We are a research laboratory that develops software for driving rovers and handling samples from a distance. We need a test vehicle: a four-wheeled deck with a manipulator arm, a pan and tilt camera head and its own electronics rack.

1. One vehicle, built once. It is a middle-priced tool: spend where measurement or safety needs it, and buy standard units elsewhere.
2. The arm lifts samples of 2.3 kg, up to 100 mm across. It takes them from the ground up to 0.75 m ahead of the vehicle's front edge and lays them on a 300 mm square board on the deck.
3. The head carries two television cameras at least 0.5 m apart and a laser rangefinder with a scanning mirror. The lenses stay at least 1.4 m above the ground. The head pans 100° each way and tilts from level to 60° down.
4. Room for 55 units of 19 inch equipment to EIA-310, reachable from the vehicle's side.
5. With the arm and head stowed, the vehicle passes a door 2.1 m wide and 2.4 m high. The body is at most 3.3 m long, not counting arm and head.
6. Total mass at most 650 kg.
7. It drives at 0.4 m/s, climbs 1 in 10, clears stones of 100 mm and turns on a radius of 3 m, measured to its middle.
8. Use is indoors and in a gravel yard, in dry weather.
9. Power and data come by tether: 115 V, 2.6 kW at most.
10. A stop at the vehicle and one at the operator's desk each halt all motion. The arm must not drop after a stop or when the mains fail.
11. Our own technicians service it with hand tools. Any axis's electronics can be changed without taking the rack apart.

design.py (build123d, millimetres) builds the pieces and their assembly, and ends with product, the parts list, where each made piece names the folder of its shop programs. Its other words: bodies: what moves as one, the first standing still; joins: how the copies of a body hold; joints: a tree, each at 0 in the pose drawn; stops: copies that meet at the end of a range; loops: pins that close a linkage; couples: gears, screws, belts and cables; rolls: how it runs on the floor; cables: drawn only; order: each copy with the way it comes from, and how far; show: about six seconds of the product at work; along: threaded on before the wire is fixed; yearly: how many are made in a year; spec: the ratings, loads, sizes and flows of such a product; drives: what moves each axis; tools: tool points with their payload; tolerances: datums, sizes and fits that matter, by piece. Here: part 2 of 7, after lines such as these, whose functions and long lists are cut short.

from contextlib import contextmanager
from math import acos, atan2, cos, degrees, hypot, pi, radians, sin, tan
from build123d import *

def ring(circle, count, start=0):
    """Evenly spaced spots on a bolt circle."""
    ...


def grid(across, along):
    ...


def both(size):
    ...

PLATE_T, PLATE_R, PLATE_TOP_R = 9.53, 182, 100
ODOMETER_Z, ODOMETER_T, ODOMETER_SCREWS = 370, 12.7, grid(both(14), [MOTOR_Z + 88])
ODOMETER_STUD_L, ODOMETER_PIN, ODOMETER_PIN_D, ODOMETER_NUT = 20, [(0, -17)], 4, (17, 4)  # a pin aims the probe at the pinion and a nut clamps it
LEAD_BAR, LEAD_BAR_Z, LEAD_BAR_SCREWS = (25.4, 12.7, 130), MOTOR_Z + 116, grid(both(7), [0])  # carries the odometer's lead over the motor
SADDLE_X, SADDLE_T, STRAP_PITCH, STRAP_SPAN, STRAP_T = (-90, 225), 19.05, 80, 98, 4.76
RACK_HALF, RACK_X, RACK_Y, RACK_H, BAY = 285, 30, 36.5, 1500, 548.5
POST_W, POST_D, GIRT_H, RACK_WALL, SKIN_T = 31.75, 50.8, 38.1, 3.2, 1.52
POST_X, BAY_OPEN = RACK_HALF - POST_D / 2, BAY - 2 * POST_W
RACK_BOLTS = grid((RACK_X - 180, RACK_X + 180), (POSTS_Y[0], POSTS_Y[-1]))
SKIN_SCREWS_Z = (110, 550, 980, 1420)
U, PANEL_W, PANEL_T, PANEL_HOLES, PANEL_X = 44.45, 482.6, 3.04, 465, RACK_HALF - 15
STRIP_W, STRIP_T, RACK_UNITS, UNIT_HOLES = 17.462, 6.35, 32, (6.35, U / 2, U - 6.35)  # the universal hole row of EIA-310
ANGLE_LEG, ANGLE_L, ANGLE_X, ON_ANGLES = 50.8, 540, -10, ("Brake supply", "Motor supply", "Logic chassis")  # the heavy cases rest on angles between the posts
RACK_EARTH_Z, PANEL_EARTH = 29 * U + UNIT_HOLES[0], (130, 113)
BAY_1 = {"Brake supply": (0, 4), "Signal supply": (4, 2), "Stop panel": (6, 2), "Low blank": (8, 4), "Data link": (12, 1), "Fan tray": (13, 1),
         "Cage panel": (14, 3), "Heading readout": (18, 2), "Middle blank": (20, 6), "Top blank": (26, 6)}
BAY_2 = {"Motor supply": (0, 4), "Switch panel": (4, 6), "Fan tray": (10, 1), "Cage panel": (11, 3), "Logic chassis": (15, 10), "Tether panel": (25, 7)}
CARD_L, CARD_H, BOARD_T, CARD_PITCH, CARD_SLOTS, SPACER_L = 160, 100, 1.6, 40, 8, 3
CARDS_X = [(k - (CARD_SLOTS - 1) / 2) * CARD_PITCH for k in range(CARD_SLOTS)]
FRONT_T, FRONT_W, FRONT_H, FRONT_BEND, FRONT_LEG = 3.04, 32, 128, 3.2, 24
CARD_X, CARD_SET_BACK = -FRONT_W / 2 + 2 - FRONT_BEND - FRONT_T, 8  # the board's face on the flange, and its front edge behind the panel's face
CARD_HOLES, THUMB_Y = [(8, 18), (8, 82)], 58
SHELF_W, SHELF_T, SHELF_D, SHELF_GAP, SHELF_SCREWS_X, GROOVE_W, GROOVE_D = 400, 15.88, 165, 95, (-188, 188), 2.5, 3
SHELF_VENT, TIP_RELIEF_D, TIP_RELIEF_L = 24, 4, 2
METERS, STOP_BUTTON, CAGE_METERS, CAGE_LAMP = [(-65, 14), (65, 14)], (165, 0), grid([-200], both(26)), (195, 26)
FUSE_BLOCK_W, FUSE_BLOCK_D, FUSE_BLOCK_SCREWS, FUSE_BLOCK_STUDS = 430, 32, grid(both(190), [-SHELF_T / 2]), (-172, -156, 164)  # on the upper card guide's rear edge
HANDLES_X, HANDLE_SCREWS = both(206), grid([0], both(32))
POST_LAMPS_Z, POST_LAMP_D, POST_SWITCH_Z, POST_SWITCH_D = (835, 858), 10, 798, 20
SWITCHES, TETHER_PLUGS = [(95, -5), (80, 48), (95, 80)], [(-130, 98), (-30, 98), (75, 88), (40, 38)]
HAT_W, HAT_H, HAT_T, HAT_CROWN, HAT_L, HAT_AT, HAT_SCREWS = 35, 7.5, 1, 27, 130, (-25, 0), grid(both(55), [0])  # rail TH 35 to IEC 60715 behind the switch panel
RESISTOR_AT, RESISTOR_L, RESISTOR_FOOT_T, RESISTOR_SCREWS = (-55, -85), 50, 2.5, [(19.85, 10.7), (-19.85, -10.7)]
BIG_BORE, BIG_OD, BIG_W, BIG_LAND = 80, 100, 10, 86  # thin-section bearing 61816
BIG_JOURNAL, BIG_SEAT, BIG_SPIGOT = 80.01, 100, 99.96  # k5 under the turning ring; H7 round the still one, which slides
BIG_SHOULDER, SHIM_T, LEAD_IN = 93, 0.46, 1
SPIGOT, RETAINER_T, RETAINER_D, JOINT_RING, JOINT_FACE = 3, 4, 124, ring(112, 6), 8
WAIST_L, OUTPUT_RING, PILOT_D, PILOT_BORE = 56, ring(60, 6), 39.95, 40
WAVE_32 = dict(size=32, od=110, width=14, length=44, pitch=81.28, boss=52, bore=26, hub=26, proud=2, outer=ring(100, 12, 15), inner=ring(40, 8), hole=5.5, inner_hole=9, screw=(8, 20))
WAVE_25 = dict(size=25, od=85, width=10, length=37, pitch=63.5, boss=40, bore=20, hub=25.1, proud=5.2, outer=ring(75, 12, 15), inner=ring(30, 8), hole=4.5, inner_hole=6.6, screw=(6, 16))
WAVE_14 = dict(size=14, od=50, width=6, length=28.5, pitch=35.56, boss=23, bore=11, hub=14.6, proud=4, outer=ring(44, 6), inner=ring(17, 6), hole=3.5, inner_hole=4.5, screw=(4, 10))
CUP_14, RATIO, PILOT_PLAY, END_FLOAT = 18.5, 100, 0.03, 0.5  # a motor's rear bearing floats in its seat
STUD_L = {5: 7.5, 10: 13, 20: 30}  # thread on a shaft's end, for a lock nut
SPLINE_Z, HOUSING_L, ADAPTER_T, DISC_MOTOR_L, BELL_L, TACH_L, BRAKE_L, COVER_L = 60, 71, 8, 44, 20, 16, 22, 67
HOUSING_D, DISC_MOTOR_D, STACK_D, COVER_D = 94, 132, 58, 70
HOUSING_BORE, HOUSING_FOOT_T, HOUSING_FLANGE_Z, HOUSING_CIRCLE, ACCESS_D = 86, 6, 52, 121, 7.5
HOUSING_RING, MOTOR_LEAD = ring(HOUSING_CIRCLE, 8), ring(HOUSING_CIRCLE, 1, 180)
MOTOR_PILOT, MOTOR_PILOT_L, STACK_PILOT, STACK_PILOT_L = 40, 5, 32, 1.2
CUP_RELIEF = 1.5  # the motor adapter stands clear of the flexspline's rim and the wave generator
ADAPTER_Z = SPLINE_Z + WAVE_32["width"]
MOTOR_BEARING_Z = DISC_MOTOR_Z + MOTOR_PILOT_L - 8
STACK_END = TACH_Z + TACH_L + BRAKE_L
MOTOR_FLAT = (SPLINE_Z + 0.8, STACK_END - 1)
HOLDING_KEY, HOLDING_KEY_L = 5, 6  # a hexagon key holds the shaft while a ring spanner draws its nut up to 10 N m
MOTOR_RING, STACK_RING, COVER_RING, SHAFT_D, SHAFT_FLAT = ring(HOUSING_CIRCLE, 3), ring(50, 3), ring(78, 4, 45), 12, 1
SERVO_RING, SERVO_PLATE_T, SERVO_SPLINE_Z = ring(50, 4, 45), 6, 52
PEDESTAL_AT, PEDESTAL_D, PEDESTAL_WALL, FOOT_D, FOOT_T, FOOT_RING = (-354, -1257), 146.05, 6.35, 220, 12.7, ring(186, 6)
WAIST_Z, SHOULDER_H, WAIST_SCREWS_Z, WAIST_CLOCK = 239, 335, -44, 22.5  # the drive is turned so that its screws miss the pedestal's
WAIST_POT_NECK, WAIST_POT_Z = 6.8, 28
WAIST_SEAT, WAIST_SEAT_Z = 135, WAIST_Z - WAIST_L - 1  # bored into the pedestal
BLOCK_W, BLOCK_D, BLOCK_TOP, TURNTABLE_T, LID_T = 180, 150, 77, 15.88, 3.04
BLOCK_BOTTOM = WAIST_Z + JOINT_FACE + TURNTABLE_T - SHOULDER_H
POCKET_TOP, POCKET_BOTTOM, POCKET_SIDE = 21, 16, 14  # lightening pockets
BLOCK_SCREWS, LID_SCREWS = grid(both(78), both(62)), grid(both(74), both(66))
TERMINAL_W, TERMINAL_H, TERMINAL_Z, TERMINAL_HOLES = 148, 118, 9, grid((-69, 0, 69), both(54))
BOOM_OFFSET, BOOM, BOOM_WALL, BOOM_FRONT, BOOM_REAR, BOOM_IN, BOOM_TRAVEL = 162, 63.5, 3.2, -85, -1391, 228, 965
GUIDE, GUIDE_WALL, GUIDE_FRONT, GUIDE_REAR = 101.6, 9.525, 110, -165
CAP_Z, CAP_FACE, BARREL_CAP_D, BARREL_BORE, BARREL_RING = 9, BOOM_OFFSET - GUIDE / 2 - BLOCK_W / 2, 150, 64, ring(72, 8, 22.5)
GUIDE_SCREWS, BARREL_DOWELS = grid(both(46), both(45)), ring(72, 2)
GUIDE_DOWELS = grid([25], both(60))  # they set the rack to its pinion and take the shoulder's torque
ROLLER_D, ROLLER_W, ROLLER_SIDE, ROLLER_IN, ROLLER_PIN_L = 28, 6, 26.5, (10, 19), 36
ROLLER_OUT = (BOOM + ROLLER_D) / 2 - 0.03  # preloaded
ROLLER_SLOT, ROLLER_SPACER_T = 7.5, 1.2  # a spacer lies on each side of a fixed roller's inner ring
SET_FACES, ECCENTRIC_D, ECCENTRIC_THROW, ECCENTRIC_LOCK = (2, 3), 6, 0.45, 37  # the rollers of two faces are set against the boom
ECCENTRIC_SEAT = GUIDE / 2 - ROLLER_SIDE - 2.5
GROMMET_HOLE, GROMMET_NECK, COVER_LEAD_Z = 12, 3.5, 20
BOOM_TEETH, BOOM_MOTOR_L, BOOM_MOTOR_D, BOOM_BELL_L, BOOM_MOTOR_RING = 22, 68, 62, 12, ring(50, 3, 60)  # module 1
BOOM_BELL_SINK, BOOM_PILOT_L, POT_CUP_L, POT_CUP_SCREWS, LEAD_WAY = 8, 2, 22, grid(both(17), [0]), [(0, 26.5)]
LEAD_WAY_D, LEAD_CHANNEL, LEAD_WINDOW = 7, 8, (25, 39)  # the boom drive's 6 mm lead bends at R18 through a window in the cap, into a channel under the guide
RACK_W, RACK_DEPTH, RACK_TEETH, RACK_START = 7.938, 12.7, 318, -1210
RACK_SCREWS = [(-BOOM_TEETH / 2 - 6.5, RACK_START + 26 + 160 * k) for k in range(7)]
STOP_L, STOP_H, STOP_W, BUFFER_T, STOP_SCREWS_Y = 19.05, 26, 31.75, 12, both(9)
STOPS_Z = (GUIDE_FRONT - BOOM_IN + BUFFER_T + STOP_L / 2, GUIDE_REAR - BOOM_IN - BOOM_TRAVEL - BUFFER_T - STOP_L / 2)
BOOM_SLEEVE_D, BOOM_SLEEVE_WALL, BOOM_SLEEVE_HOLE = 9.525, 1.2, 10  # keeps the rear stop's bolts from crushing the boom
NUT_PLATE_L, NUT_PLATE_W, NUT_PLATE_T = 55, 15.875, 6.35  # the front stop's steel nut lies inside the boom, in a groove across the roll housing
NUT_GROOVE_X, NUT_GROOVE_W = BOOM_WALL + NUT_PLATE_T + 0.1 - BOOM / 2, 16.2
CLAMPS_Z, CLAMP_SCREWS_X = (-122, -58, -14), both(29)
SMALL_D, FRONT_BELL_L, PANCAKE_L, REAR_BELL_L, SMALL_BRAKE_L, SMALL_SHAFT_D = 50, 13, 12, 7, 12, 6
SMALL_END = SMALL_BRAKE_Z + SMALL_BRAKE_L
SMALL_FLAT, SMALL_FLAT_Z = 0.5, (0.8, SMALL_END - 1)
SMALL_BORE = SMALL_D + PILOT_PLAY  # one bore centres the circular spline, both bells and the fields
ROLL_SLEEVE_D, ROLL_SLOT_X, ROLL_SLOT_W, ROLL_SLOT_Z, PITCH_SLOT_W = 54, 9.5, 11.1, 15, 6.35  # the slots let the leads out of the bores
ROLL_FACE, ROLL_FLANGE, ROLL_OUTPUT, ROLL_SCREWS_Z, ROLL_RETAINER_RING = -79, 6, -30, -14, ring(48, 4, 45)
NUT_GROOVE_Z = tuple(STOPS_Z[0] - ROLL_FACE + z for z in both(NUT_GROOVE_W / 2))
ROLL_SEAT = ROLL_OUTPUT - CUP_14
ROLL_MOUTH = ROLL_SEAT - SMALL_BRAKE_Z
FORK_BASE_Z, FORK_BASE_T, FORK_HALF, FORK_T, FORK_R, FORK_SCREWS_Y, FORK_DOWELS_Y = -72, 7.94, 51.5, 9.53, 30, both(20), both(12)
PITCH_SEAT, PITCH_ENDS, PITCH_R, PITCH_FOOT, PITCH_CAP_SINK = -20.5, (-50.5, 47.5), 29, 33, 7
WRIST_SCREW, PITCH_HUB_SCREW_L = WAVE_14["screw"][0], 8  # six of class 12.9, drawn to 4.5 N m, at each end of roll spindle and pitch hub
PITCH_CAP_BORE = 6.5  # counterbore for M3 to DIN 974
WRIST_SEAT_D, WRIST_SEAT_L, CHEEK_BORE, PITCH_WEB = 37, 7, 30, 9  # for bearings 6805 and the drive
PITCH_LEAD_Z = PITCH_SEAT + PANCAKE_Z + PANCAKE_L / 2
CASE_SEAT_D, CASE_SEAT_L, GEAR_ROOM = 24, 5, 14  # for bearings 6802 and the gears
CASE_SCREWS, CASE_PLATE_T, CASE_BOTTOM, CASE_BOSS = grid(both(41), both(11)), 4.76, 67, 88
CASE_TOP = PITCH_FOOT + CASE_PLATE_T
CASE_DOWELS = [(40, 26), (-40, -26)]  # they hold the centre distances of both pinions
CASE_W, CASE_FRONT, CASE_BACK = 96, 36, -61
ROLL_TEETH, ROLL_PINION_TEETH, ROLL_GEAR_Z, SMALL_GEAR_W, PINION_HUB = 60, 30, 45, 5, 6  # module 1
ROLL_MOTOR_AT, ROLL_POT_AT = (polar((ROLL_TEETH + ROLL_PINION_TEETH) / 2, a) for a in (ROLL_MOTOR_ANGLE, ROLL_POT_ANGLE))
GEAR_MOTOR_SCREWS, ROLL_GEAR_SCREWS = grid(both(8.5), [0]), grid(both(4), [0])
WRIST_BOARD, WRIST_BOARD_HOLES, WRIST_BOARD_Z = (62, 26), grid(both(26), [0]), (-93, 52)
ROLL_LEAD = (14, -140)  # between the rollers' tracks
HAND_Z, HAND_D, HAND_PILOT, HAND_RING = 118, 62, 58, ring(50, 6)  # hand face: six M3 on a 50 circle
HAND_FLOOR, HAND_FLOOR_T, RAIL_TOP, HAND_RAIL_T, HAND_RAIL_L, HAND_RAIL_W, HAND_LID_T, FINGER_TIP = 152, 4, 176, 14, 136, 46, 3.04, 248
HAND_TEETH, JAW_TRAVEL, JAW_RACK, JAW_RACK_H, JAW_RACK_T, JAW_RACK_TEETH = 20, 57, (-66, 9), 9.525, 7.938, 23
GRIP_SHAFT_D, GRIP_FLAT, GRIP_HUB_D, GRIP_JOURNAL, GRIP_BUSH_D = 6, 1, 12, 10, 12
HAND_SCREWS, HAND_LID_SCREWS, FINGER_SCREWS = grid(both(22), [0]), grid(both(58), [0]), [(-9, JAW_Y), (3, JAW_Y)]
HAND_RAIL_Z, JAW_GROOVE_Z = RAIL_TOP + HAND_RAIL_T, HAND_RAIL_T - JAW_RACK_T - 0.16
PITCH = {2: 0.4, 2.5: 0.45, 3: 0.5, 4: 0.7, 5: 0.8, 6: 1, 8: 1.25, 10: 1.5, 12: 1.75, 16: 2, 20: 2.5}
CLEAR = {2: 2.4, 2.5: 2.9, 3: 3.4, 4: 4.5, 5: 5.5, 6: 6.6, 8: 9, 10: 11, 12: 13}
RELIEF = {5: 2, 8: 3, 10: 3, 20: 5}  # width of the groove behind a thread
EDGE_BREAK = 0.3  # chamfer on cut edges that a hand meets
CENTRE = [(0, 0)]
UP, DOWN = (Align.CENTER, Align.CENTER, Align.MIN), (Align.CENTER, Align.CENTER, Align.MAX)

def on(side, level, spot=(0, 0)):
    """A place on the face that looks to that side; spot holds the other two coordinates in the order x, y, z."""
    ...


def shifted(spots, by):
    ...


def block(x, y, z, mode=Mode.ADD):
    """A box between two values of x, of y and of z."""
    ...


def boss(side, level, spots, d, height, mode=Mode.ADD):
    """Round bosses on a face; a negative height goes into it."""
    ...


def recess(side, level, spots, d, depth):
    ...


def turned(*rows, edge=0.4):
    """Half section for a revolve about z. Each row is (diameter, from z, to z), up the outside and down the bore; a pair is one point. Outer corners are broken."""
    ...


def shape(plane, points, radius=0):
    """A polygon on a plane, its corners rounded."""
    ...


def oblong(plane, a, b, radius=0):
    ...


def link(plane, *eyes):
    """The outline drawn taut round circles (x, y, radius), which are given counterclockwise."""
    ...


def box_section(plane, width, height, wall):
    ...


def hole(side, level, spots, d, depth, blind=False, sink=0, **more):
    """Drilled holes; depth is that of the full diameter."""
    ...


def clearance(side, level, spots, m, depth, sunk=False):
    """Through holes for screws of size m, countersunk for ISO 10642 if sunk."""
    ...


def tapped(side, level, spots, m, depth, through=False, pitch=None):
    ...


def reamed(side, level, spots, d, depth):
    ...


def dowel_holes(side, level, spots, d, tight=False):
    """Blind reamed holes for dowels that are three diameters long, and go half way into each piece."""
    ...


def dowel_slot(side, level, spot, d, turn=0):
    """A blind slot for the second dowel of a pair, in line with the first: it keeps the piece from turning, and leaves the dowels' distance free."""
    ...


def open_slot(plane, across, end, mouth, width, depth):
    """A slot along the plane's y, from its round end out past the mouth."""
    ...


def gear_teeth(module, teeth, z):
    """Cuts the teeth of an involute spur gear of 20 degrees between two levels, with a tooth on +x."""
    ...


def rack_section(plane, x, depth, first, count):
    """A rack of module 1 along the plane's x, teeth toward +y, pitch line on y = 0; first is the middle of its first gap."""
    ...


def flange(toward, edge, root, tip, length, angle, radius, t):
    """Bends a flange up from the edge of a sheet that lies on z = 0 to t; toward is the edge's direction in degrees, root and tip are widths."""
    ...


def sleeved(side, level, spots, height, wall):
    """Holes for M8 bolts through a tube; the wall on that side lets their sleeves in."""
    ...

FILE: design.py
def make_channel_strap():
    with BuildPart() as strap:
        extrude(oblong(Plane.XY, both(13), both(STRAP_SPAN / 2 + 15), 3), PLATE_T)
        hole("+z", PLATE_T, grid([0], both(STRAP_SPAN / 2)), 10, PLATE_T)
    return strap.part


def make_odometer_bracket():
    with BuildPart() as bracket:
        extrude(link(Plane.XY, *((x, y, 9) for x, y in ODOMETER_SCREWS), (0, ODOMETER_Z, 24)), ODOMETER_T)
        clearance("+z", ODOMETER_T, ODOMETER_SCREWS, 5, ODOMETER_T)
        clearance("+z", ODOMETER_T, shifted(LEAD_BAR_SCREWS, (0, LEAD_BAR_Z)), 4, ODOMETER_T, sunk=True)
        hole("+z", ODOMETER_T, [(0, ODOMETER_Z)], 12.2, ODOMETER_T)
        hole("+z", ODOMETER_T, shifted(ODOMETER_PIN, (0, ODOMETER_Z)), ODOMETER_PIN_D + 0.2, ODOMETER_T)
    return bracket.part


def make_lead_bar():
    with BuildPart() as bar:
        Box(*LEAD_BAR, align=DOWN)
        tapped("+z", 0, LEAD_BAR_SCREWS, 4, 10)
    return bar.part


# ---------------------------------------------------------------- rack
def make_rack_post():
    with BuildPart() as post:
        extrude(box_section(Plane.XY, POST_D, POST_W, RACK_WALL), RACK_H)
        for side, level in (("+y", POST_W / 2), ("-y", -POST_W / 2), ("-x", -POST_D / 2)):
            tapped(side, level, grid([0], SKIN_SCREWS_Z if side != "-x" else [z + 20 for z in SKIN_SCREWS_Z[::3]]), 3, RACK_WALL, through=True)
    return post.part


def make_switch_post():
    with BuildPart() as post:
        add(make_rack_post())
        hole("+x", POST_D / 2, grid([0], POST_LAMPS_Z), POST_LAMP_D, RACK_WALL)
        hole("+x", POST_D / 2, [(0, POST_SWITCH_Z)], POST_SWITCH_D, RACK_WALL)
        hole("-x", -POST_D / 2, [(0, POST_SWITCH_Z)], GROMMET_HOLE, RACK_WALL)  # their leads
    return post.part


def make_front_girt():
    with BuildPart() as girt:
        extrude(box_section(Plane.YZ, POST_D, GIRT_H, RACK_WALL), BAY_OPEN / 2, both=True)
    return girt.part


def make_side_girt():
    with BuildPart() as girt:
        extrude(box_section(Plane.YZ, POST_W, GIRT_H, RACK_WALL), RACK_HALF - POST_D, both=True)
        sleeved("-z", -GIRT_H / 2, [(x - RACK_X, 0) for x, _ in RACK_BOLTS[::2]], GIRT_H, RACK_WALL)
    return girt.part


def panel_holes(units):
    """A panel's four screws about its middle, to EIA-310: 31.75 apart on one unit, 76.2 on two, 57.15 on three, 101.6 on four."""
    return grid(both(PANEL_HOLES / 2), both(units * U / 2 - UNIT_HOLES[0 if units < 3 else -1]))


def make_panel_strip():
    """Its holes lie on y = 0, and its edge toward +y is welded to a post."""
    edge = (BAY_OPEN - PANEL_HOLES) / 2
    with BuildPart() as strip:
        block(both(STRIP_T / 2), (edge - STRIP_W, edge), (0, RACK_H - 2 * GIRT_H))
        tapped("+x", STRIP_T / 2, [(0, k * U + z) for k in range(RACK_UNITS) for z in UNIT_HOLES], 5, STRIP_T, through=True)
    return strip.part


def make_chassis_angle():
    """Its upright leg is welded to a front and a rear post."""
    with BuildPart() as angle:
        block(both(ANGLE_L / 2), (0, ANGLE_LEG), (0, RACK_WALL))
        block(both(ANGLE_L / 2), (0, RACK_WALL), (0, ANGLE_LEG))
    return angle.part


def make_side_skin():
    with BuildPart() as skin:
        extrude(oblong(Plane.XY, both(RACK_HALF), (GIRT_H, RACK_H - GIRT_H), 2), SKIN_T)
        clearance("+z", SKIN_T, grid(both(POST_X), SKIN_SCREWS_Z), 3, SKIN_T)
    return skin.part


def make_rear_skin():
    with BuildPart() as skin:
        extrude(oblong(Plane.XY, both(BAY / 2 - 1), (GIRT_H, RACK_H - GIRT_H), 2), SKIN_T)
        for level in (130, RACK_H - 250):  # air slots
            with BuildSketch(Plane.XY.offset(SKIN_T)):
                with Locations((0, level + 60)):
                    with GridLocations(210, 20, 2, 6):
                        SlotOverall(190, 8)
            extrude(amount=-SKIN_T, mode=Mode.SUBTRACT)
        clearance("+z", SKIN_T, grid(both((BAY - POST_W) / 2), [z + 20 for z in SKIN_SCREWS_Z[::3]]), 3, SKIN_T)
    return skin.part


def make_top_skin():
    with BuildPart() as skin:
        extrude(oblong(Plane.XY, both(RACK_HALF), both(BAY), 2), SKIN_T)
    return skin.part


def make_header_strip():
    with BuildPart() as strip:
        extrude(oblong(Plane.XY, both(BAY), both(GIRT_H / 2), 2), PANEL_T)
    return strip.part


def make_tether_bar():
    with BuildPart() as bar:
        block((-RACK_HALF, RACK_HALF + 135), (0, 18), both(19))
        clearance("+y", 18, grid(both(POST_X), [0]), 3, 18)
    return bar.part


def panel_outline(units):
    return oblong(Plane.XY, both(PANEL_W / 2), both(units * U / 2 - 0.4), 1)


def panel(units, openings=()):
    with BuildPart() as plate:
        extrude(panel_outline(units), PANEL_T)
        for spots, d in openings:
            recess("+z", PANEL_T, spots, d, PANEL_T)
        clearance("+z", PANEL_T, panel_holes(units), 5, PANEL_T)
    return plate.part


def make_low_blank():
    return panel(BAY_1["Low blank"][1])


def make_tall_blank():
    return panel(BAY_1["Top blank"][1])


def make_stop_panel():
    return panel(BAY_1["Stop panel"][1], [(METERS + [STOP_BUTTON], 22.3), *((shifted(HANDLE_SCREWS, (x, 0)), CLEAR[4]) for x in HANDLES_X)])  # 22 mm mounting holes to IEC 60947-5-1


def make_switch_panel():
    return panel(BAY_2["Switch panel"][1], [(SWITCHES, 22.3), (shifted(HAT_SCREWS, HAT_AT), CLEAR[5]), (shifted([(x, -y) for x, y in RESISTOR_SCREWS], RESISTOR_AT), CLEAR[3])])


def make_tether_panel():
    return panel(BAY_2["Tether panel"][1], [(TETHER_PLUGS, 22.3), ([PANEL_EARTH], CLEAR[5])])


def make_cage_panel():
    units = BAY_1["Cage panel"][1]
    with BuildPart() as plate:
        extrude(panel_outline(units), PANEL_T)
        extrude(oblong(Plane.XY, (CARDS_X[0] - 26, CARDS_X[-1] + 20), both(CARD_H / 2 + 1), 1), PANEL_T, mode=Mode.SUBTRACT)
        recess("+z", PANEL_T, CAGE_METERS + [CAGE_LAMP], 22.3, PANEL_T)
        clearance("+z", PANEL_T, panel_holes(units), 5, PANEL_T)
        clearance("+z", PANEL_T, grid(SHELF_SCREWS_X, both(THUMB_Y)), 4, PANEL_T)
        tapped("+z", PANEL_T, grid(CARDS_X, both(THUMB_Y)), 3, PANEL_T, through=True)
    return plate.part


def card_shelf(way):
    """The lower (1) or upper (-1) card guide: y runs back from the panel, and the grooves are on top."""
    with BuildPart() as shelf:
        block(both(SHELF_W / 2), (0, SHELF_D), (-SHELF_T, 0))
        for x in CARDS_X:
            flank = x + CARD_X - BOARD_T - 0.05  # the board's underside lies against it
            block((way * flank, way * (flank + GROOVE_W)), (0, SHELF_D), (-GROOVE_D, 0), Mode.SUBTRACT)
        with BuildSketch():  # air rises between the boards
            with Locations(*((way * (x + CARD_X + CARD_PITCH / 2), SHELF_D / 2) for x in CARDS_X)):
                SlotOverall(SHELF_D - 36, SHELF_VENT, rotation=90)
        extrude(amount=-SHELF_T, mode=Mode.SUBTRACT)
        tapped("-y", 0, grid(SHELF_SCREWS_X, [SHELF_GAP / 2 - THUMB_Y]), 4, 12)
        hole("-y", 0, grid(CARDS_X, [SHELF_GAP / 2 - THUMB_Y]), TIP_RELIEF_D, TIP_RELIEF_L, blind=True)  # the thumb screws' tips end free
    return shelf.part


def make_lower_card_guide():
    return card_shelf(1)


def make_upper_card_guide():
    with BuildPart() as shelf:
        add(card_shelf(-1))
        tapped("+y", SHELF_D, FUSE_BLOCK_SCREWS, 4, 12)
    return shelf.part


def make_module_front():
    """Its face lies on z = 0, and the flange that carries the board rises behind it."""
    edge = FRONT_W / 2 - 2
    with BuildPart() as front:
        extrude(oblong(Plane.XY, (-FRONT_W / 2, edge), both(FRONT_H / 2)), FRONT_T)
        flange(0, edge, 84, 84, FRONT_LEG, 90, FRONT_BEND, FRONT_T)
        clearance("+z", FRONT_T, grid([0], both(THUMB_Y)), 3, FRONT_T)
        tapped("+x", -CARD_X, [(y - CARD_H / 2, FRONT_T + CARD_SET_BACK + x) for x, y in CARD_HOLES], 3, FRONT_T, through=True)
    return front.part


def bare_board(x, y, holes):
    with BuildPart() as board:
        extrude(oblong(Plane.XY, x, y), BOARD_T)
        recess("+z", BOARD_T, holes, 3.2, BOARD_T)
    return board.part


def make_amplifier_board():
    return bare_board((0, CARD_L), (0, CARD_H), CARD_HOLES)


def make_shoulder_board():
    return bare_board(both(TERMINAL_W / 2), both(TERMINAL_H / 2), TERMINAL_HOLES)


def make_wrist_board():
    return bare_board(*(both(size / 2) for size in WRIST_BOARD), WRIST_BOARD_HOLES)


# ---------------------------------------------------------------- large joints: waist, shoulder, pan and tilt
def make_bearing_retainer():
    with BuildPart() as retainer:
        revolve(turned((BIG_SPIGOT, SHIM_T - SPIGOT, 0), (RETAINER_D, 0, RETAINER_T), (84, RETAINER_T, 0), (BIG_SHOULDER, 0, SHIM_T - SPIGOT)), Axis.Z)
        clearance("+z", RETAINER_T, JOINT_RING, 4, RETAINER_T, sunk=True)
    return retainer.part


def make_bearing_shim():  # its gauge is picked at assembly to preload the two bearings
    return sleeve(BIG_OD - 0.5, BIG_SHOULDER - 1, (0, SHIM_T))


def output_rows(wave, seat, length):
    """The outside of a joint's output shaft, from the flexspline's pilot to the upper bearing."""
    cup, low = -length - seat - cup_floor(wave)[0], SPIGOT + 1 - length
    return [(wave["bore"] - PILOT_PLAY, cup - 4, cup), (wave["boss"], cup, cup + 2), (wave["boss"] + 8, cup + 2, low - 1), (BIG_JOURNAL, low - 1, low + BIG_W),
            (BIG_LAND, low + BIG_W, -SPIGOT - BIG_W)], cup


def joint_spindle(wave, seat):
    rows, cup = output_rows(wave, seat, WAIST_L)
    with BuildPart() as spindle:
        revolve(turned(*rows, (BIG_JOURNAL, -SPIGOT - BIG_W, JOINT_FACE), (PILOT_D, JOINT_FACE, JOINT_FACE + 6), (32, JOINT_FACE + 6, -40), (0, -40, cup - 4), edge=0.6), Axis.Z)
        tapped("+z", JOINT_FACE, OUTPUT_RING, 6, 16)
        tapped("-z", cup, wave["inner"], wave["screw"][0], wave["screw"][1] - 3)
    return spindle.part


def make_joint_spindle():
    return joint_spindle(WAVE_25, SERVO_SPLINE_Z)


def make_waist_spindle():
    return joint_spindle(WAVE_32, SPLINE_Z)


def make_shoulder_barrel():
    rows, cup = output_rows(WAVE_32, SPLINE_Z, BLOCK_W)
    with BuildPart() as barrel:
        revolve(turned(*rows, (BIG_JOURNAL, -SPIGOT - BIG_W, CAP_Z), (BARREL_BORE, CAP_Z, -116), (50, -116, -166), (0, -166, cup - 4), edge=0.6), Axis.Z)
        tapped("+z", CAP_Z, BARREL_RING, 4, 10)
        dowel_holes("+z", CAP_Z, BARREL_DOWELS, 4, tight=True)
        tapped("-z", cup, WAVE_32["inner"], 8, 17)
    return barrel.part


def make_gear_housing():
    with BuildPart() as housing:
        revolve(turned((BIG_SPIGOT, -SPIGOT - 1, 0), (DISC_MOTOR_D - 2, 0, HOUSING_FOOT_T), (HOUSING_D, HOUSING_FOOT_T, HOUSING_FLANGE_Z), (DISC_MOTOR_D, HOUSING_FLANGE_Z, HOUSING_L),
                       (WAVE_32["od"] + PILOT_PLAY, HOUSING_L, SPLINE_Z), (HOUSING_BORE, SPLINE_Z, -1), (BIG_SHOULDER, -1, -SPIGOT - 1)), Axis.Z)
        clearance("-z", 0, HOUSING_RING, 4, HOUSING_FOOT_T)
        hole("+z", HOUSING_L, HOUSING_RING, ACCESS_D, HOUSING_L - HOUSING_FLANGE_Z)  # the foot's screws and their driver pass here
        tapped("+z", SPLINE_Z, WAVE_32["outer"], 5, SPLINE_Z - HOUSING_FLANGE_Z, through=True)
    return housing.part


def make_motor_adapter():
    """z = 0 lies on the circular spline, which centres it by its skirt; its boss centres the motor and seats a bearing 6001."""
    skirt, top, seat = HOUSING_L + 0.3 - ADAPTER_Z, ADAPTER_T + MOTOR_PILOT_L, MOTOR_BEARING_Z - ADAPTER_Z
    with BuildPart() as adapter:
        revolve(turned((DISC_MOTOR_D, skirt, ADAPTER_T), (MOTOR_PILOT, ADAPTER_T, top), (28, top, seat), (24, seat, seat - 2), (32, seat - 2, CUP_RELIEF),
                       (HOUSING_BORE, CUP_RELIEF, 0), (WAVE_32["od"] + PILOT_PLAY, 0, skirt)), Axis.Z)
        clearance("+z", ADAPTER_T, WAVE_32["outer"], 5, ADAPTER_T, sunk=True)
        tapped("+z", ADAPTER_T, MOTOR_RING, 4, ADAPTER_T - skirt, through=True)
        hole("+z", ADAPTER_T, MOTOR_LEAD, ACCESS_D, ADAPTER_T - skirt)
    return adapter.part


def rear_seat(length, front):
    """A bell's pilot for the tachometer, and the bore in which its bearing 6001 floats."""
    top, floor = length + STACK_PILOT_L, length - 8 - END_FLOAT
    return (STACK_PILOT, length, top), (28.01, top, floor), (24, floor, front)


def make_motor_bell():
    with BuildPart() as bell:
        revolve(turned((MOTOR_PILOT, -3, 0), (DISC_MOTOR_D, 0, 6), (86, 6, BELL_L), *rear_seat(BELL_L, -3)), Axis.Z)
        clearance("+z", 6, MOTOR_RING, 4, 6)
        hole("+z", 6, MOTOR_LEAD, ACCESS_D, 6)  # the waist motor's lead
        tapped("+z", BELL_L, STACK_RING + COVER_RING, 3, 9)
    return bell.part


def make_brake_cover():
    with BuildPart() as cover:
        revolve(turned((86, 0, 3), (COVER_D, 3, COVER_L), (0, COVER_L, COVER_L - 3), (COVER_D - 6, COVER_L - 3, 0), edge=0.8), Axis.Z)
        clearance("+z", 3, COVER_RING, 3, 3)
        hole("-y", -COVER_D / 2, [(0, COVER_LEAD_Z)], GROMMET_HOLE, 4)  # leads of brake and tachometer
    return cover.part


def stack_rows(d, start, end, thread):
    """A motor shaft from its head on: the seat of the stack, a relief, and the thread of the nut that clamps it."""
    relief = end - 0.3 - RELIEF[thread]
    return [(d - 0.01, start, relief), (thread - 1.4 * PITCH[thread], relief, end - 0.3), (thread, end - 0.3, end + STUD_L[thread])]


def shaft_flat(d, flat, z):
    block((d / 2 - flat, d), both(d), z, Mode.SUBTRACT)


def make_motor_shaft():
    with BuildPart() as shaft:
        revolve(turned((18, SPLINE_Z - 4, SPLINE_Z), *stack_rows(SHAFT_D, SPLINE_Z, STACK_END, 10), (0, STACK_END + STUD_L[10], SPLINE_Z - 4)), Axis.Z)
        shaft_flat(SHAFT_D, SHAFT_FLAT, MOTOR_FLAT)
        hole("+z", STACK_END + STUD_L[10], CENTRE, HOLDING_KEY + 0.1, HOLDING_KEY_L + 2, blind=True)  # pilot, and room for the broach's chips
        hexagon(STACK_END + STUD_L[10], HOLDING_KEY + 0.05, -HOLDING_KEY_L, Mode.SUBTRACT)
    return shaft.part


def make_shaft_spacer():
    length = MOTOR_BEARING_Z - ADAPTER_Z - WAVE_32["proud"]
    with BuildPart() as spacer:
        revolve(turned((16.5, 0, length), (SHAFT_D + 0.1, length, 0), edge=0.3), Axis.Z)
    return spacer.part


# ---------------------------------------------------------------- arm: pedestal and shoulder
def make_pedestal_foot():
    with BuildPart() as foot:
        Cylinder(FOOT_D / 2, FOOT_T, align=UP)
        recess("+z", FOOT_T, CENTRE, 100, FOOT_T)
        clearance("+z", FOOT_T, FOOT_RING, 8, FOOT_T)
    return foot.part


def radial(d, level):
    """Four places round a cylinder, as (side, level, spots)."""
    return [(way + axis, (1 if way == "+" else -1) * d / 2, [(0, level)]) for axis in "xy" for way in "+-"]


def make_pedestal_tube():
    with BuildPart() as tube:
        revolve(turned((PEDESTAL_D, FOOT_T, WAIST_Z - 8), (WAIST_SEAT, WAIST_Z - 8, WAIST_SEAT_Z), (PEDESTAL_D - 2 * PEDESTAL_WALL, WAIST_SEAT_Z, FOOT_T), edge=0), Axis.Z)
        for place in radial(PEDESTAL_D, WAIST_Z + WAIST_SCREWS_Z):
            clearance(*place, 5, PEDESTAL_WALL + 1)
        hole("-x", -PEDESTAL_D / 2, [(0, WAIST_POT_Z)], GROMMET_HOLE, PEDESTAL_WALL + 1)  # the waist potentiometer's wires
    return tube.part


def make_waist_housing():
    body = WAIST_SEAT - 0.15
    with BuildPart() as housing:
        revolve(turned((body, -WAIST_L, -8), (PEDESTAL_D, -8, 0), (BIG_SEAT, 0, -WAIST_L), edge=0.6), Axis.Z)
        tapped("+z", 0, JOINT_RING, 4, 10)
        tapped("-z", -WAIST_L, ring(HOUSING_CIRCLE, 8, WAIST_CLOCK), 4, 12)
        for place in radial(body, WAIST_SCREWS_Z):
            tapped(*place, 5, 8)
    return housing.part


def make_turntable():
    with BuildPart() as plate:
        extrude(oblong(Plane.XY, both(BLOCK_W / 2), both(BLOCK_D / 2), 2), TURNTABLE_T)
        recess("+z", TURNTABLE_T, CENTRE, PILOT_BORE, TURNTABLE_T)
        clearance("+z", TURNTABLE_T, OUTPUT_RING, 6, TURNTABLE_T, sunk=True)
        clearance("-z", 0, BLOCK_SCREWS, 6, TURNTABLE_T)
    return plate.part


def make_shoulder_block():
    with BuildPart() as shoulder:
        block(both(BLOCK_W / 2), both(BLOCK_D / 2), (BLOCK_BOTTOM, BLOCK_TOP))
        recess("+x", BLOCK_W / 2, CENTRE, BIG_SEAT, BLOCK_W)
        chamfer(shoulder.edges().filter_by(GeomType.CIRCLE), LEAD_IN)
        for level, depth in ((BLOCK_TOP, -POCKET_TOP), (BLOCK_BOTTOM, POCKET_BOTTOM)):
            extrude(oblong(Plane.XY.offset(level), both(68), both(58), 12), depth, mode=Mode.SUBTRACT)
        for level, depth in ((BLOCK_D / 2, -POCKET_SIDE), (-BLOCK_D / 2, POCKET_SIDE)):
            extrude(oblong(Plane.XZ.offset(level), both(63), (TERMINAL_Z - 48, TERMINAL_Z + 44), 12), depth, mode=Mode.SUBTRACT)
        tapped("-x", -BLOCK_W / 2, JOINT_RING, 4, 10)
        tapped("+x", BLOCK_W / 2, HOUSING_RING, 4, 12)
        tapped("-z", BLOCK_BOTTOM, BLOCK_SCREWS, 6, 13)
        tapped("+z", BLOCK_TOP, LID_SCREWS, 4, 7)
        tapped("-y", -BLOCK_D / 2, shifted(TERMINAL_HOLES, (0, TERMINAL_Z)), 3, 6)
    return shoulder.part


def make_shoulder_lid():
    with BuildPart() as lid:
        extrude(oblong(Plane.XY, both(BLOCK_W / 2), both(BLOCK_D / 2), 2), LID_T)
        clearance("+z", LID_T, LID_SCREWS, 4, LID_T)
    return lid.part


# ---------------------------------------------------------------- arm: boom and its drive; z = 0 of the drive lies on the barrel cap's spigot
BOOM_TACH_Z = BOOM_MOTOR_L + BOOM_BELL_L
BOOM_STACK_END = BOOM_TACH_Z + TACH_L + BRAKE_L
BOOM_BEARING_Z = -BOOM_PILOT_L - 8
PINION_FLAT = (-BOOM_PILOT_L - 0.5, BOOM_STACK_END - 1)
PINION_FACE = BOOM_OFFSET - BOOM / 2 - BLOCK_W / 2 - CAP_Z + SPIGOT - 0.75
PINION_Z = (-PINION_FACE, 9.5 - PINION_FACE)

def make_barrel_cap():
    low = CAP_Z - SPIGOT
    with BuildPart() as cap:
        revolve(turned((BARREL_BORE - 0.04, low, CAP_Z), (BARREL_CAP_D, CAP_Z, CAP_FACE), (22, CAP_FACE, low - BOOM_BEARING_Z), (28, low - BOOM_BEARING_Z, low)), Axis.Z)
        open_slot(Plane.XY.offset(CAP_FACE), 0, -LEAD_WINDOW[0], -BARREL_CAP_D / 2, LEAD_CHANNEL, -LEAD_CHANNEL)
        open_slot(Plane.XY.offset(CAP_FACE), 0, -LEAD_WINDOW[0], -LEAD_WINDOW[1], LEAD_CHANNEL, low - CAP_FACE)
        clearance("+z", CAP_FACE, BARREL_RING, 4, CAP_FACE - CAP_Z, sunk=True)
        tapped("+z", CAP_FACE, GUIDE_SCREWS, 5, CAP_FACE - CAP_Z, through=True)
        tapped("-z", low, BOOM_MOTOR_RING, 4, 11)
        reamed("+z", CAP_FACE, BARREL_DOWELS, 4.01, CAP_FACE - CAP_Z)  # under the guide
        reamed("+z", CAP_FACE, GUIDE_DOWELS, 5.98, CAP_FACE - CAP_Z)
    return cap.part


def make_pinion_shaft():
    with BuildPart() as shaft:
        revolve(turned((BOOM_TEETH + 2, *PINION_Z), (16.5, PINION_Z[1], BOOM_BEARING_Z), *stack_rows(SHAFT_D, BOOM_BEARING_Z, BOOM_STACK_END, 10),
                       (0, BOOM_STACK_END + STUD_L[10], -PINION_FACE), edge=0.3), Axis.Z)
        gear_teeth(1, BOOM_TEETH, PINION_Z)
        shaft_flat(SHAFT_D, SHAFT_FLAT, PINION_FLAT)
        hole("+z", BOOM_STACK_END + STUD_L[10], CENTRE, 4.03, 12, blind=True, ream=True)  # the potentiometer's shaft is bonded in
    return shaft.part


def make_boom_bell():
    with BuildPart() as bell:
        revolve(turned((STACK_PILOT, -STACK_PILOT_L, 0), (BOOM_MOTOR_D, 0, BOOM_BELL_L), *rear_seat(BOOM_BELL_L, -STACK_PILOT_L)), Axis.Z)
        clearance("-z", 0, BOOM_MOTOR_RING, 4, BOOM_BELL_L)
        hole("+z", BOOM_BELL_L, BOOM_MOTOR_RING, 8, BOOM_BELL_SINK, flat=True)
        hole("+z", BOOM_BELL_L, LEAD_WAY, LEAD_WAY_D, BOOM_BELL_L)
        tapped("+z", BOOM_BELL_L, STACK_RING, 3, BOOM_BELL_L, through=True)
    return bell.part


def make_potentiometer_cup():
    with BuildPart() as cup:
        revolve(turned((42, 0, POT_CUP_L), (0, POT_CUP_L, POT_CUP_L - 6), (25, POT_CUP_L - 6, 0)), Axis.Z)
        tapped("+z", POT_CUP_L, CENTRE, 6, 6, through=True)
        clearance("+z", POT_CUP_L, POT_CUP_SCREWS, 3, POT_CUP_L)
    return cup.part


def rollers():
    """The sixteen rollers, four to each face of the guide: (quarter turns of the face, side, level along the boom)."""
    return [(turn, side, end - way * ROLLER_IN[turn % 2]) for end, way in ((GUIDE_FRONT, 1), (GUIDE_REAR, -1)) for turn in range(4) for side in both(1)]


def roller_place(turn, side, level):
    """On the roller's middle, z along its pin and toward the face that the pin enters."""
    x, y = ((ROLLER_OUT, side * ROLLER_SIDE), (side * ROLLER_SIDE, ROLLER_OUT), (-ROLLER_OUT, side * ROLLER_SIDE), (side * ROLLER_SIDE, -ROLLER_OUT))[turn]
    way = "-+"[side > 0] + "yx"[turn % 2]
    return way, (on(way, x, (y, level)) if turn % 2 else on(way, y, (x, level))), (y if turn % 2 else x, level)


def eccentric_seat(turn, side, level):
    """The level of an eccentric pin's seat, and the face, its level and the spot of the set screw that locks it."""
    way = 1 if level > 0 else -1
    spot = (side * ECCENTRIC_LOCK, -ROLLER_OUT) if turn % 2 else (-ROLLER_OUT, side * ECCENTRIC_LOCK)
    return level - way * ECCENTRIC_THROW, "-+"[way > 0] + "z", GUIDE_FRONT if way > 0 else GUIDE_REAR, spot


def make_eccentric_pin():
    """z = 0 lies on its roller's middle; the journal stands off the seat toward +y."""
    top = ECCENTRIC_SEAT + 2.5
    with BuildPart() as pin:
        revolve(turned((ECCENTRIC_D - 0.02, -3, top), (0, top, -3), edge=0), Axis.Z)
        with BuildSketch(Plane.XY.offset(-3)):
            Circle(ECCENTRIC_D)
            with Locations((0, ECCENTRIC_THROW)):
                Circle(4.98 / 2, mode=Mode.SUBTRACT)
        extrude(amount=5.5, mode=Mode.SUBTRACT)
        block(both(0.8), both(ECCENTRIC_D), (top - 1.5, top), Mode.SUBTRACT)  # for a screwdriver
    return pin.part


def make_boom_guide():
    with BuildPart() as guide:
        extrude(box_section(Plane.XY.offset(GUIDE_REAR), GUIDE, GUIDE, GUIDE_WALL), GUIDE_FRONT - GUIDE_REAR)
        for turn, side, level in rollers():  # slots, open to the guide's ends
            way = 1 if level > 0 else -1
            with BuildSketch(Plane(Rot(0, 0, 90 * turn) * on("+x", GUIDE / 2))):
                with Locations((side * ROLLER_SIDE, level + way * 12)):
                    SlotOverall(2 * (ROLLER_D / 2 + 15), ROLLER_SLOT, rotation=90)
            extrude(amount=-GUIDE_WALL, mode=Mode.SUBTRACT)
        recess("+x", GUIDE / 2, CENTRE, 30, GUIDE_WALL)  # the pinion comes through here
        for roller in rollers():
            way, _, spot = roller_place(*roller)
            if roller[0] in SET_FACES:
                seat, end, level, lock = eccentric_seat(*roller)
                reamed(way, GUIDE / 2 * roller[1], [(spot[0], seat)], ECCENTRIC_D, ECCENTRIC_SEAT)
                tapped(end, level, [lock], 4, abs(level - seat) - 2, through=True)
            else:  # the holes of two pins meet, so that a punch drives the pins out
                reamed(way, GUIDE / 2 * roller[1], [spot], 4.98, GUIDE / 2)
        clearance("-x", -GUIDE / 2, GUIDE_SCREWS, 5, GUIDE)
        reamed("+x", GUIDE / 2, GUIDE_DOWELS, 6.01, GUIDE_WALL)
        tapped("+y", GUIDE / 2, grid(CLAMP_SCREWS_X, CLAMPS_Z), 3, GUIDE_WALL, through=True)
    return guide.part


def make_roller_tyre():
    with BuildPart() as tyre:
        revolve(turned((ROLLER_D, *both(ROLLER_W / 2)), (15.95, ROLLER_W / 2, -ROLLER_W / 2), edge=0.3), Axis.Z)  # on a bearing 625
    return tyre.part


def make_cable_clamp():
    with BuildPart() as clamp:
        extrude(oblong(Plane.XY, both(35), both(7), 2), STRAP_T)
        clearance("+z", STRAP_T, grid(CLAMP_SCREWS_X, [0]), 3, STRAP_T)
    return clamp.part


def make_boom_tube():
    """z = 0 lies on the wrist's centre."""
    with BuildPart() as boom:
        extrude(box_section(Plane.XY.offset(BOOM_REAR), BOOM, BOOM, BOOM_WALL), BOOM_FRONT - BOOM_REAR)
        chamfer(boom.edges().filter_by(Plane.XY), EDGE_BREAK)  # the sawn ends are filed by hand
        tapped("+x", BOOM / 2, RACK_SCREWS, 3, BOOM_WALL, through=True)
        clearance("-x", -BOOM / 2, grid(STOP_SCREWS_Y, STOPS_Z[:1]), 6, BOOM_WALL)
        clearance("-x", -BOOM / 2, grid(STOP_SCREWS_Y, STOPS_Z[1:]), 6, BOOM)  # the rear stop is bolted through both walls
        hole("-x", -BOOM / 2, grid(STOP_SCREWS_Y, STOPS_Z[1:]), BOOM_SLEEVE_HOLE, BOOM_WALL)
        tapped("+y", BOOM / 2, shifted(WRIST_BOARD_HOLES, (0, WRIST_BOARD_Z[0])), 3, BOOM_WALL, through=True)
        for place in radial(BOOM, ROLL_FACE + ROLL_SCREWS_Z):
            if place[0] != "-x":
                clearance(*place, 4, BOOM_WALL)
        hole("+y", BOOM / 2, [ROLL_LEAD], GROMMET_HOLE, BOOM_WALL)  # the roll drive's leads
    return boom.part


def make_boom_rack():
    """The pitch line lies on y = 0."""
    with BuildPart() as rack:
        plane = Plane((RACK_W, 0, 0), x_dir=(0, 0, 1), z_dir=(-1, 0, 0))
        extrude(rack_section(plane, (RACK_START, RACK_START + pi * RACK_TEETH), RACK_DEPTH, RACK_START + pi / 2, RACK_TEETH), RACK_W)
        clearance("+x", RACK_W, shifted(RACK_SCREWS, (BOOM_TEETH / 2, 0)), 3, RACK_W, sunk=True)
    return rack.part


def make_boom_stop():
    with BuildPart() as stop:
        block((-STOP_H, 0), both(STOP_W / 2), both(STOP_L / 2))
        clearance("-x", -STOP_H, grid(STOP_SCREWS_Y, [0]), 6, STOP_H)
    return stop.part


def make_nut_plate():
    with BuildPart() as plate:
        block((0, NUT_PLATE_T), both(NUT_PLATE_L / 2), both(NUT_PLATE_W / 2))
        tapped("-x", 0, grid(STOP_SCREWS_Y, [0]), 6, NUT_PLATE_T, through=True)
    return plate.part


def make_boom_buffer():
    with BuildPart() as buffer:
        extrude(oblong(Plane.XY, (1 - STOP_H, -3), both(STOP_W / 2 - 1), 2), BUFFER_T)
    return buffer.part


# ---------------------------------------------------------------- arm: wrist drives
def make_small_shaft():
    with BuildPart() as shaft:
        revolve(turned((9, -2, 0), *stack_rows(SMALL_SHAFT_D, 0, SMALL_END, 5), (0, SMALL_END + STUD_L[5], -2), edge=0.2), Axis.Z)
        shaft_flat(SMALL_SHAFT_D, SMALL_FLAT, SMALL_FLAT_Z)
    return shaft.part


def make_small_spacer():
    with BuildPart() as spacer:
        revolve(turned((8, 0, 4), (SMALL_SHAFT_D + 0.1, 4, 0), edge=0), Axis.Z)
    return spacer.part


def make_front_bell():
    with BuildPart() as bell:
        revolve(turned((SMALL_D, 0, FRONT_BELL_L), (13, FRONT_BELL_L, FRONT_BELL_L - 5), (11, FRONT_BELL_L - 5, 5), (37, 5, 0), edge=0.3), Axis.Z)  # seat for bearing 686
        clearance("+z", FRONT_BELL_L, WAVE_14["outer"], 3, FRONT_BELL_L)
    return bell.part


def make_rear_bell():
    floor = REAR_BELL_L - 5 - END_FLOAT
    with BuildPart() as bell:
        revolve(turned((SMALL_D, 0, REAR_BELL_L), (13.01, REAR_BELL_L, floor), (11, floor, 0), edge=0.3), Axis.Z)
        clearance("+z", REAR_BELL_L, WAVE_14["outer"], 3, REAR_BELL_L)
    return bell.part


def make_roll_housing():
    body = BOOM - 2 * BOOM_WALL - 0.15
    with BuildPart() as housing:
        revolve(turned((ROLL_SLEEVE_D, ROLL_MOUTH, ROLL_SEAT - 3), (body, ROLL_SEAT - 3, -ROLL_FLANGE), (BOOM, -ROLL_FLANGE, 0), (WRIST_SEAT_D, 0, -27), (33, -27, -29), (38, -29, ROLL_SEAT),
                       (SMALL_BORE, ROLL_SEAT, ROLL_MOUTH)), Axis.Z)
        open_slot(Plane.XZ, ROLL_SLOT_X, ROLL_SEAT - ROLL_SLOT_Z, ROLL_MOUTH, ROLL_SLOT_W, -ROLL_SLEEVE_D / 2)
        block((-BOOM / 2, NUT_GROOVE_X), both(BOOM / 2), NUT_GROOVE_Z, Mode.SUBTRACT)
        tapped("+z", 0, ROLL_RETAINER_RING, 3, 7)
        tapped("-z", ROLL_SEAT, WAVE_14["outer"], 3, 10)
        for place in radial(body, ROLL_SCREWS_Z):
            if place[0] != "-x":
                tapped(*place, 4, 6)
    return housing.part


def make_roll_retainer():
    with BuildPart() as retainer:
        revolve(turned((36.95, -1, 0), (58, 0, 3), (27, 3, 0), (33, 0, -1), edge=0.3), Axis.Z)
        clearance("+z", 3, ROLL_RETAINER_RING, 3, 3, sunk=True)
    return retainer.part


def make_roll_spindle():
    face = FORK_BASE_Z - ROLL_FACE
    with BuildPart() as spindle:
        revolve(turned((WAVE_14["bore"] - 0.03, ROLL_OUTPUT - 2, ROLL_OUTPUT), (25, ROLL_OUTPUT, -20), (28, -20, -8), (25, -8, face), (9.95, face, face + 3),
                       (0, face + 3, ROLL_OUTPUT - 2), edge=0.3), Axis.Z)
        tapped("+z", face, WAVE_14["inner"], WRIST_SCREW, 10)
        tapped("-z", ROLL_OUTPUT, WAVE_14["inner"], WRIST_SCREW, 9)
    return spindle.part


# ---------------------------------------------------------------- arm: wrist fork and pitch link
def make_fork_base():
    with BuildPart() as base:
        block(both(FORK_HALF), both(FORK_R), (0, FORK_BASE_T))
        reamed("+z", FORK_BASE_T, CENTRE, 10, FORK_BASE_T)
        clearance("+z", FORK_BASE_T, WAVE_14["inner"], WRIST_SCREW, FORK_BASE_T)
        for side, level in zip(("-x", "+x"), both(FORK_HALF)):
            tapped(side, level, grid(FORK_SCREWS_Y, [FORK_BASE_T / 2]), 4, 9)
            dowel_holes(side, level, grid(FORK_DOWELS_Y, [FORK_BASE_T / 2]), 4, tight=True)
    return base.part


def fork_cheek():
    """Lies on z = 0 with its outer face up; y runs along the boom."""
    return link(Plane.XY, (0, 0, FORK_R), (1 - FORK_R, FORK_BASE_Z + 1, 1), (FORK_R - 1, FORK_BASE_Z + 1, 1))


CHEEK_SCREWS, CHEEK_DOWELS = (grid(across, [FORK_BASE_Z + FORK_BASE_T / 2]) for across in (FORK_SCREWS_Y, FORK_DOWELS_Y))


def make_hub_cheek():
    with BuildPart() as cheek:
        extrude(fork_cheek(), FORK_T)
        dowel_slot("-z", 0, CHEEK_DOWELS[1], 4)
        reamed("+z", FORK_T, CENTRE, 10, FORK_T)
        clearance("+z", FORK_T, WAVE_14["inner"], WRIST_SCREW, FORK_T)
        clearance("+z", FORK_T, CHEEK_SCREWS, 4, FORK_T)
        dowel_holes("-z", 0, CHEEK_DOWELS[:1], 4)
    return cheek.part


def make_bearing_cheek():
    with BuildPart() as cheek:
        extrude(fork_cheek(), FORK_T)
        recess("-z", 0, CENTRE, WRIST_SEAT_D, WRIST_SEAT_L)
        recess("+z", FORK_T, CENTRE, CHEEK_BORE, FORK_T)
        dowel_slot("-z", 0, CHEEK_DOWELS[0], 4)
        clearance("+z", FORK_T, CHEEK_SCREWS, 4, FORK_T)
        dowel_holes("-z", 0, CHEEK_DOWELS[1:], 4)
    return cheek.part


def make_pitch_hub():
    length = PITCH_SEAT - CUP_14 + FORK_HALF
    with BuildPart() as hub:
        revolve(turned((9.95, -3, 0), (28, 0, 1), (25, 1, length), (WAVE_14["bore"] - 0.03, length, length + 2), (0, length + 2, -3), edge=0.3), Axis.Z)
        tapped("+z", length, WAVE_14["inner"], WRIST_SCREW, length, through=True)
    return hub.part


def make_pitch_housing():
    """z lies along the pitch axis, y toward the hand."""
    left, right = PITCH_ENDS
    with BuildPart() as housing:
        extrude(link(Plane.XY.offset(left), (0, 0, PITCH_R), (15, PITCH_FOOT - 1, 1), (-15, PITCH_FOOT - 1, 1)), right - left)
        recess("+z", right, CENTRE, SMALL_BORE, right - PITCH_SEAT)
        recess("+z", right, CENTRE, 38, right - left - PITCH_WEB)
        recess("-z", left, CENTRE, WRIST_SEAT_D, WRIST_SEAT_L)
        recess("-z", left, CENTRE, 33, PITCH_WEB)
        tapped("+z", PITCH_SEAT, WAVE_14["outer"], 3, 8)
        tapped("+y", PITCH_FOOT, [(y, x) for x, y in CASE_SCREWS], 3, 7)
        open_slot(Plane.YZ, 0, PITCH_LEAD_Z, right, PITCH_SLOT_W, -PITCH_R)
    return housing.part


def make_pitch_cap():
    face = FORK_HALF - PITCH_SEAT - SMALL_END
    pilot = face - 1 - PITCH_CAP_SINK
    with BuildPart() as cap:
        revolve(turned((SMALL_D, 0, pilot), (SMALL_D - 6, pilot, face - 3.8), (2 * PITCH_R, face - 3.8, face - 1), (28, face - 1, face), (25, face, face + FORK_T + 4),
                       (14, face + FORK_T + 4, 0), edge=0.3), Axis.Z)
        clearance("-z", 0, WAVE_14["outer"], 3, face - 1)
        hole("+z", face - 1, WAVE_14["outer"], PITCH_CAP_BORE, PITCH_CAP_SINK, flat=True)
    return cap.part


def case_outline(level):
    half = CASE_W / 2
    return shape(Plane.XY.offset(level), [(-half, CASE_FRONT), (-half, -30), (-30, CASE_BACK), (30, CASE_BACK), (half, -30), (half, CASE_FRONT)], 4)


def make_case_plate():
    with BuildPart() as plate:
        extrude(case_outline(0), CASE_PLATE_T)
        reamed("+z", CASE_PLATE_T, [ROLL_MOTOR_AT], 10, CASE_PLATE_T)
        clearance("+z", CASE_PLATE_T, shifted(GEAR_MOTOR_SCREWS, ROLL_MOTOR_AT), 2.5, CASE_PLATE_T)
        clearance("+z", CASE_PLATE_T, CASE_SCREWS, 3, CASE_PLATE_T)
        reamed("+z", CASE_PLATE_T, CASE_DOWELS, 4.01, CASE_PLATE_T)
        tapped("+z", CASE_PLATE_T, [ROLL_POT_AT], 6, CASE_PLATE_T, through=True)
    return plate.part


ROLL_SEATS = (54, CASE_BOSS - CASE_SEAT_L)


def make_gear_case():
    with BuildPart() as case:
        extrude(case_outline(CASE_TOP), CASE_BOTTOM - CASE_TOP)
        boss("+z", CASE_BOTTOM, CENTRE, 38, CASE_BOSS - CASE_BOTTOM)
        recess("-z", CASE_TOP, CENTRE, ROLL_TEETH + 5, GEAR_ROOM)
        recess("-z", CASE_TOP, [ROLL_MOTOR_AT, ROLL_POT_AT], ROLL_PINION_TEETH + 4, GEAR_ROOM)
        recess("-z", CASE_TOP, CENTRE, CASE_SEAT_D, ROLL_SEATS[0] + CASE_SEAT_L - CASE_TOP)
        recess("+z", CASE_BOSS, CENTRE, CASE_SEAT_D, CASE_SEAT_L)
        recess("+z", CASE_BOSS, CENTRE, 21, CASE_BOSS - CASE_TOP)
        clearance("+z", CASE_BOTTOM, CASE_SCREWS, 3, CASE_BOTTOM - CASE_TOP)
        dowel_holes("-z", CASE_TOP, CASE_DOWELS, 4, tight=True)
        tapped("+y", CASE_FRONT, shifted(WRIST_BOARD_HOLES, (0, WRIST_BOARD_Z[1])), 3, 6)
    return case.part


def small_pinion(teeth, width):
    with BuildPart() as pinion:
        revolve(turned((11, 0, PINION_HUB), (teeth + 2, PINION_HUB, PINION_HUB + width), (4, PINION_HUB + width, 0), edge=0), Axis.Z)
        gear_teeth(1, teeth, (PINION_HUB, PINION_HUB + width))
        tapped("+x", 5.5, [(0, PINION_HUB / 2)], 3, 4.5, through=True)
    return pinion.part


def make_roll_pinion():
    return small_pinion(ROLL_PINION_TEETH, SMALL_GEAR_W)


def make_roll_gear():
    hub = ROLL_SEATS[0] - ROLL_GEAR_Z
    with BuildPart() as gear:
        revolve(turned((ROLL_TEETH + 2, 0, SMALL_GEAR_W), (17.5, SMALL_GEAR_W, hub), (15, hub, hub - 2), (0, hub - 2, 0), edge=0), Axis.Z)
        gear_teeth(1, ROLL_TEETH, (0, SMALL_GEAR_W))
        clearance("-z", 0, ROLL_GEAR_SCREWS, 3, hub - 2)
    return gear.part


def make_spindle_spacer():
    length = ROLL_SEATS[1] - ROLL_SEATS[0] - CASE_SEAT_L
    with BuildPart() as spacer:
        revolve(turned((17.5, 0, length), (15.1, length, 0), edge=0.2), Axis.Z)
    return spacer.part


def make_hand_spindle():
    top = ROLL_SEATS[0] - 1.8
    with BuildPart() as spindle:
        revolve(turned((14.99, top, CASE_BOSS), (17.5, CASE_BOSS, CASE_BOSS + 1), (33, CASE_BOSS + 1, HAND_Z - 6), (HAND_PILOT - 0.05, HAND_Z - 6, HAND_Z), (26, HAND_Z, CASE_BOSS + 4),
                       (0, CASE_BOSS + 4, top), edge=0.3), Axis.Z)
        tapped("-z", top, ROLL_GEAR_SCREWS, 3, 8)
        clearance("+z", HAND_Z, HAND_RING, 3, 6)
        hole("+y", 16.5, [(0, HAND_Z - 14)], 5, 4.5)  # the hand's leads
    return spindle.part


# ---------------------------------------------------------------- hand
HAND_PINION_Z = HAND_FLOOR + HAND_FLOOR_T + 1
HAND_POT_TEETH = 17
HAND_POT_AT = (0, (HAND_TEETH + HAND_POT_TEETH) / 2 + 0.05)
JAW_PITCH = HAND_TEETH / 2


def make_hand_body():
    floor = HAND_FLOOR + HAND_FLOOR_T
    with BuildPart() as body:
        revolve(turned((HAND_D, HAND_Z - 2, RAIL_TOP), (0, RAIL_TOP, HAND_FLOOR), (22.5, HAND_FLOOR, HAND_Z), (HAND_PILOT, HAND_Z, HAND_Z - 2)), Axis.Z)
        recess("+z", RAIL_TOP, CENTRE, HAND_TEETH + 5, RAIL_TOP - floor)  # room for the two pinions
        recess("+z", RAIL_TOP, [HAND_POT_AT], HAND_POT_TEETH + 4, RAIL_TOP - floor)
        extrude(link(Plane.XY.offset(HAND_Z), (0, 0, 7), (*HAND_POT_AT, 7)), HAND_FLOOR - HAND_Z, mode=Mode.SUBTRACT)
        reamed("+z", floor, CENTRE, 10, HAND_FLOOR_T)
        clearance("+z", floor, GEAR_MOTOR_SCREWS, 2.5, HAND_FLOOR_T)
        tapped("+z", floor, [HAND_POT_AT], 6, HAND_FLOOR_T, through=True)
        tapped("-z", HAND_Z, HAND_RING, 3, 8)
        tapped("+z", RAIL_TOP, HAND_SCREWS, 4, 10)
        hole("-y", -HAND_D / 2, [(0, HAND_PINION_Z + PINION_HUB / 2)], 4.5, 20)  # keys reach the set screws here
        hole("+y", HAND_D / 2, [(0, HAND_PINION_Z + PINION_HUB / 2)], 4.5, 4)
    return body.part


def make_hand_pinion():  # its far end runs in a bush in the lid
    teeth, end = HAND_RAIL_Z - 1 - HAND_PINION_Z, HAND_RAIL_Z + 3 - HAND_PINION_Z
    with BuildPart() as pinion:
        revolve(turned((GRIP_HUB_D, 0, PINION_HUB), (HAND_TEETH + 2, PINION_HUB, teeth), (GRIP_JOURNAL - 0.06, teeth, end - 0.4), (GRIP_JOURNAL - 0.86, end), (GRIP_SHAFT_D, end, 0), edge=0), Axis.Z)
        gear_teeth(1, HAND_TEETH, (PINION_HUB, teeth))
        tapped("+x", GRIP_HUB_D / 2, [(0, PINION_HUB / 2)], 4, 4.5, through=True)
    return pinion.part


def make_hand_pot_pinion():
    return small_pinion(HAND_POT_TEETH, SMALL_GEAR_W)
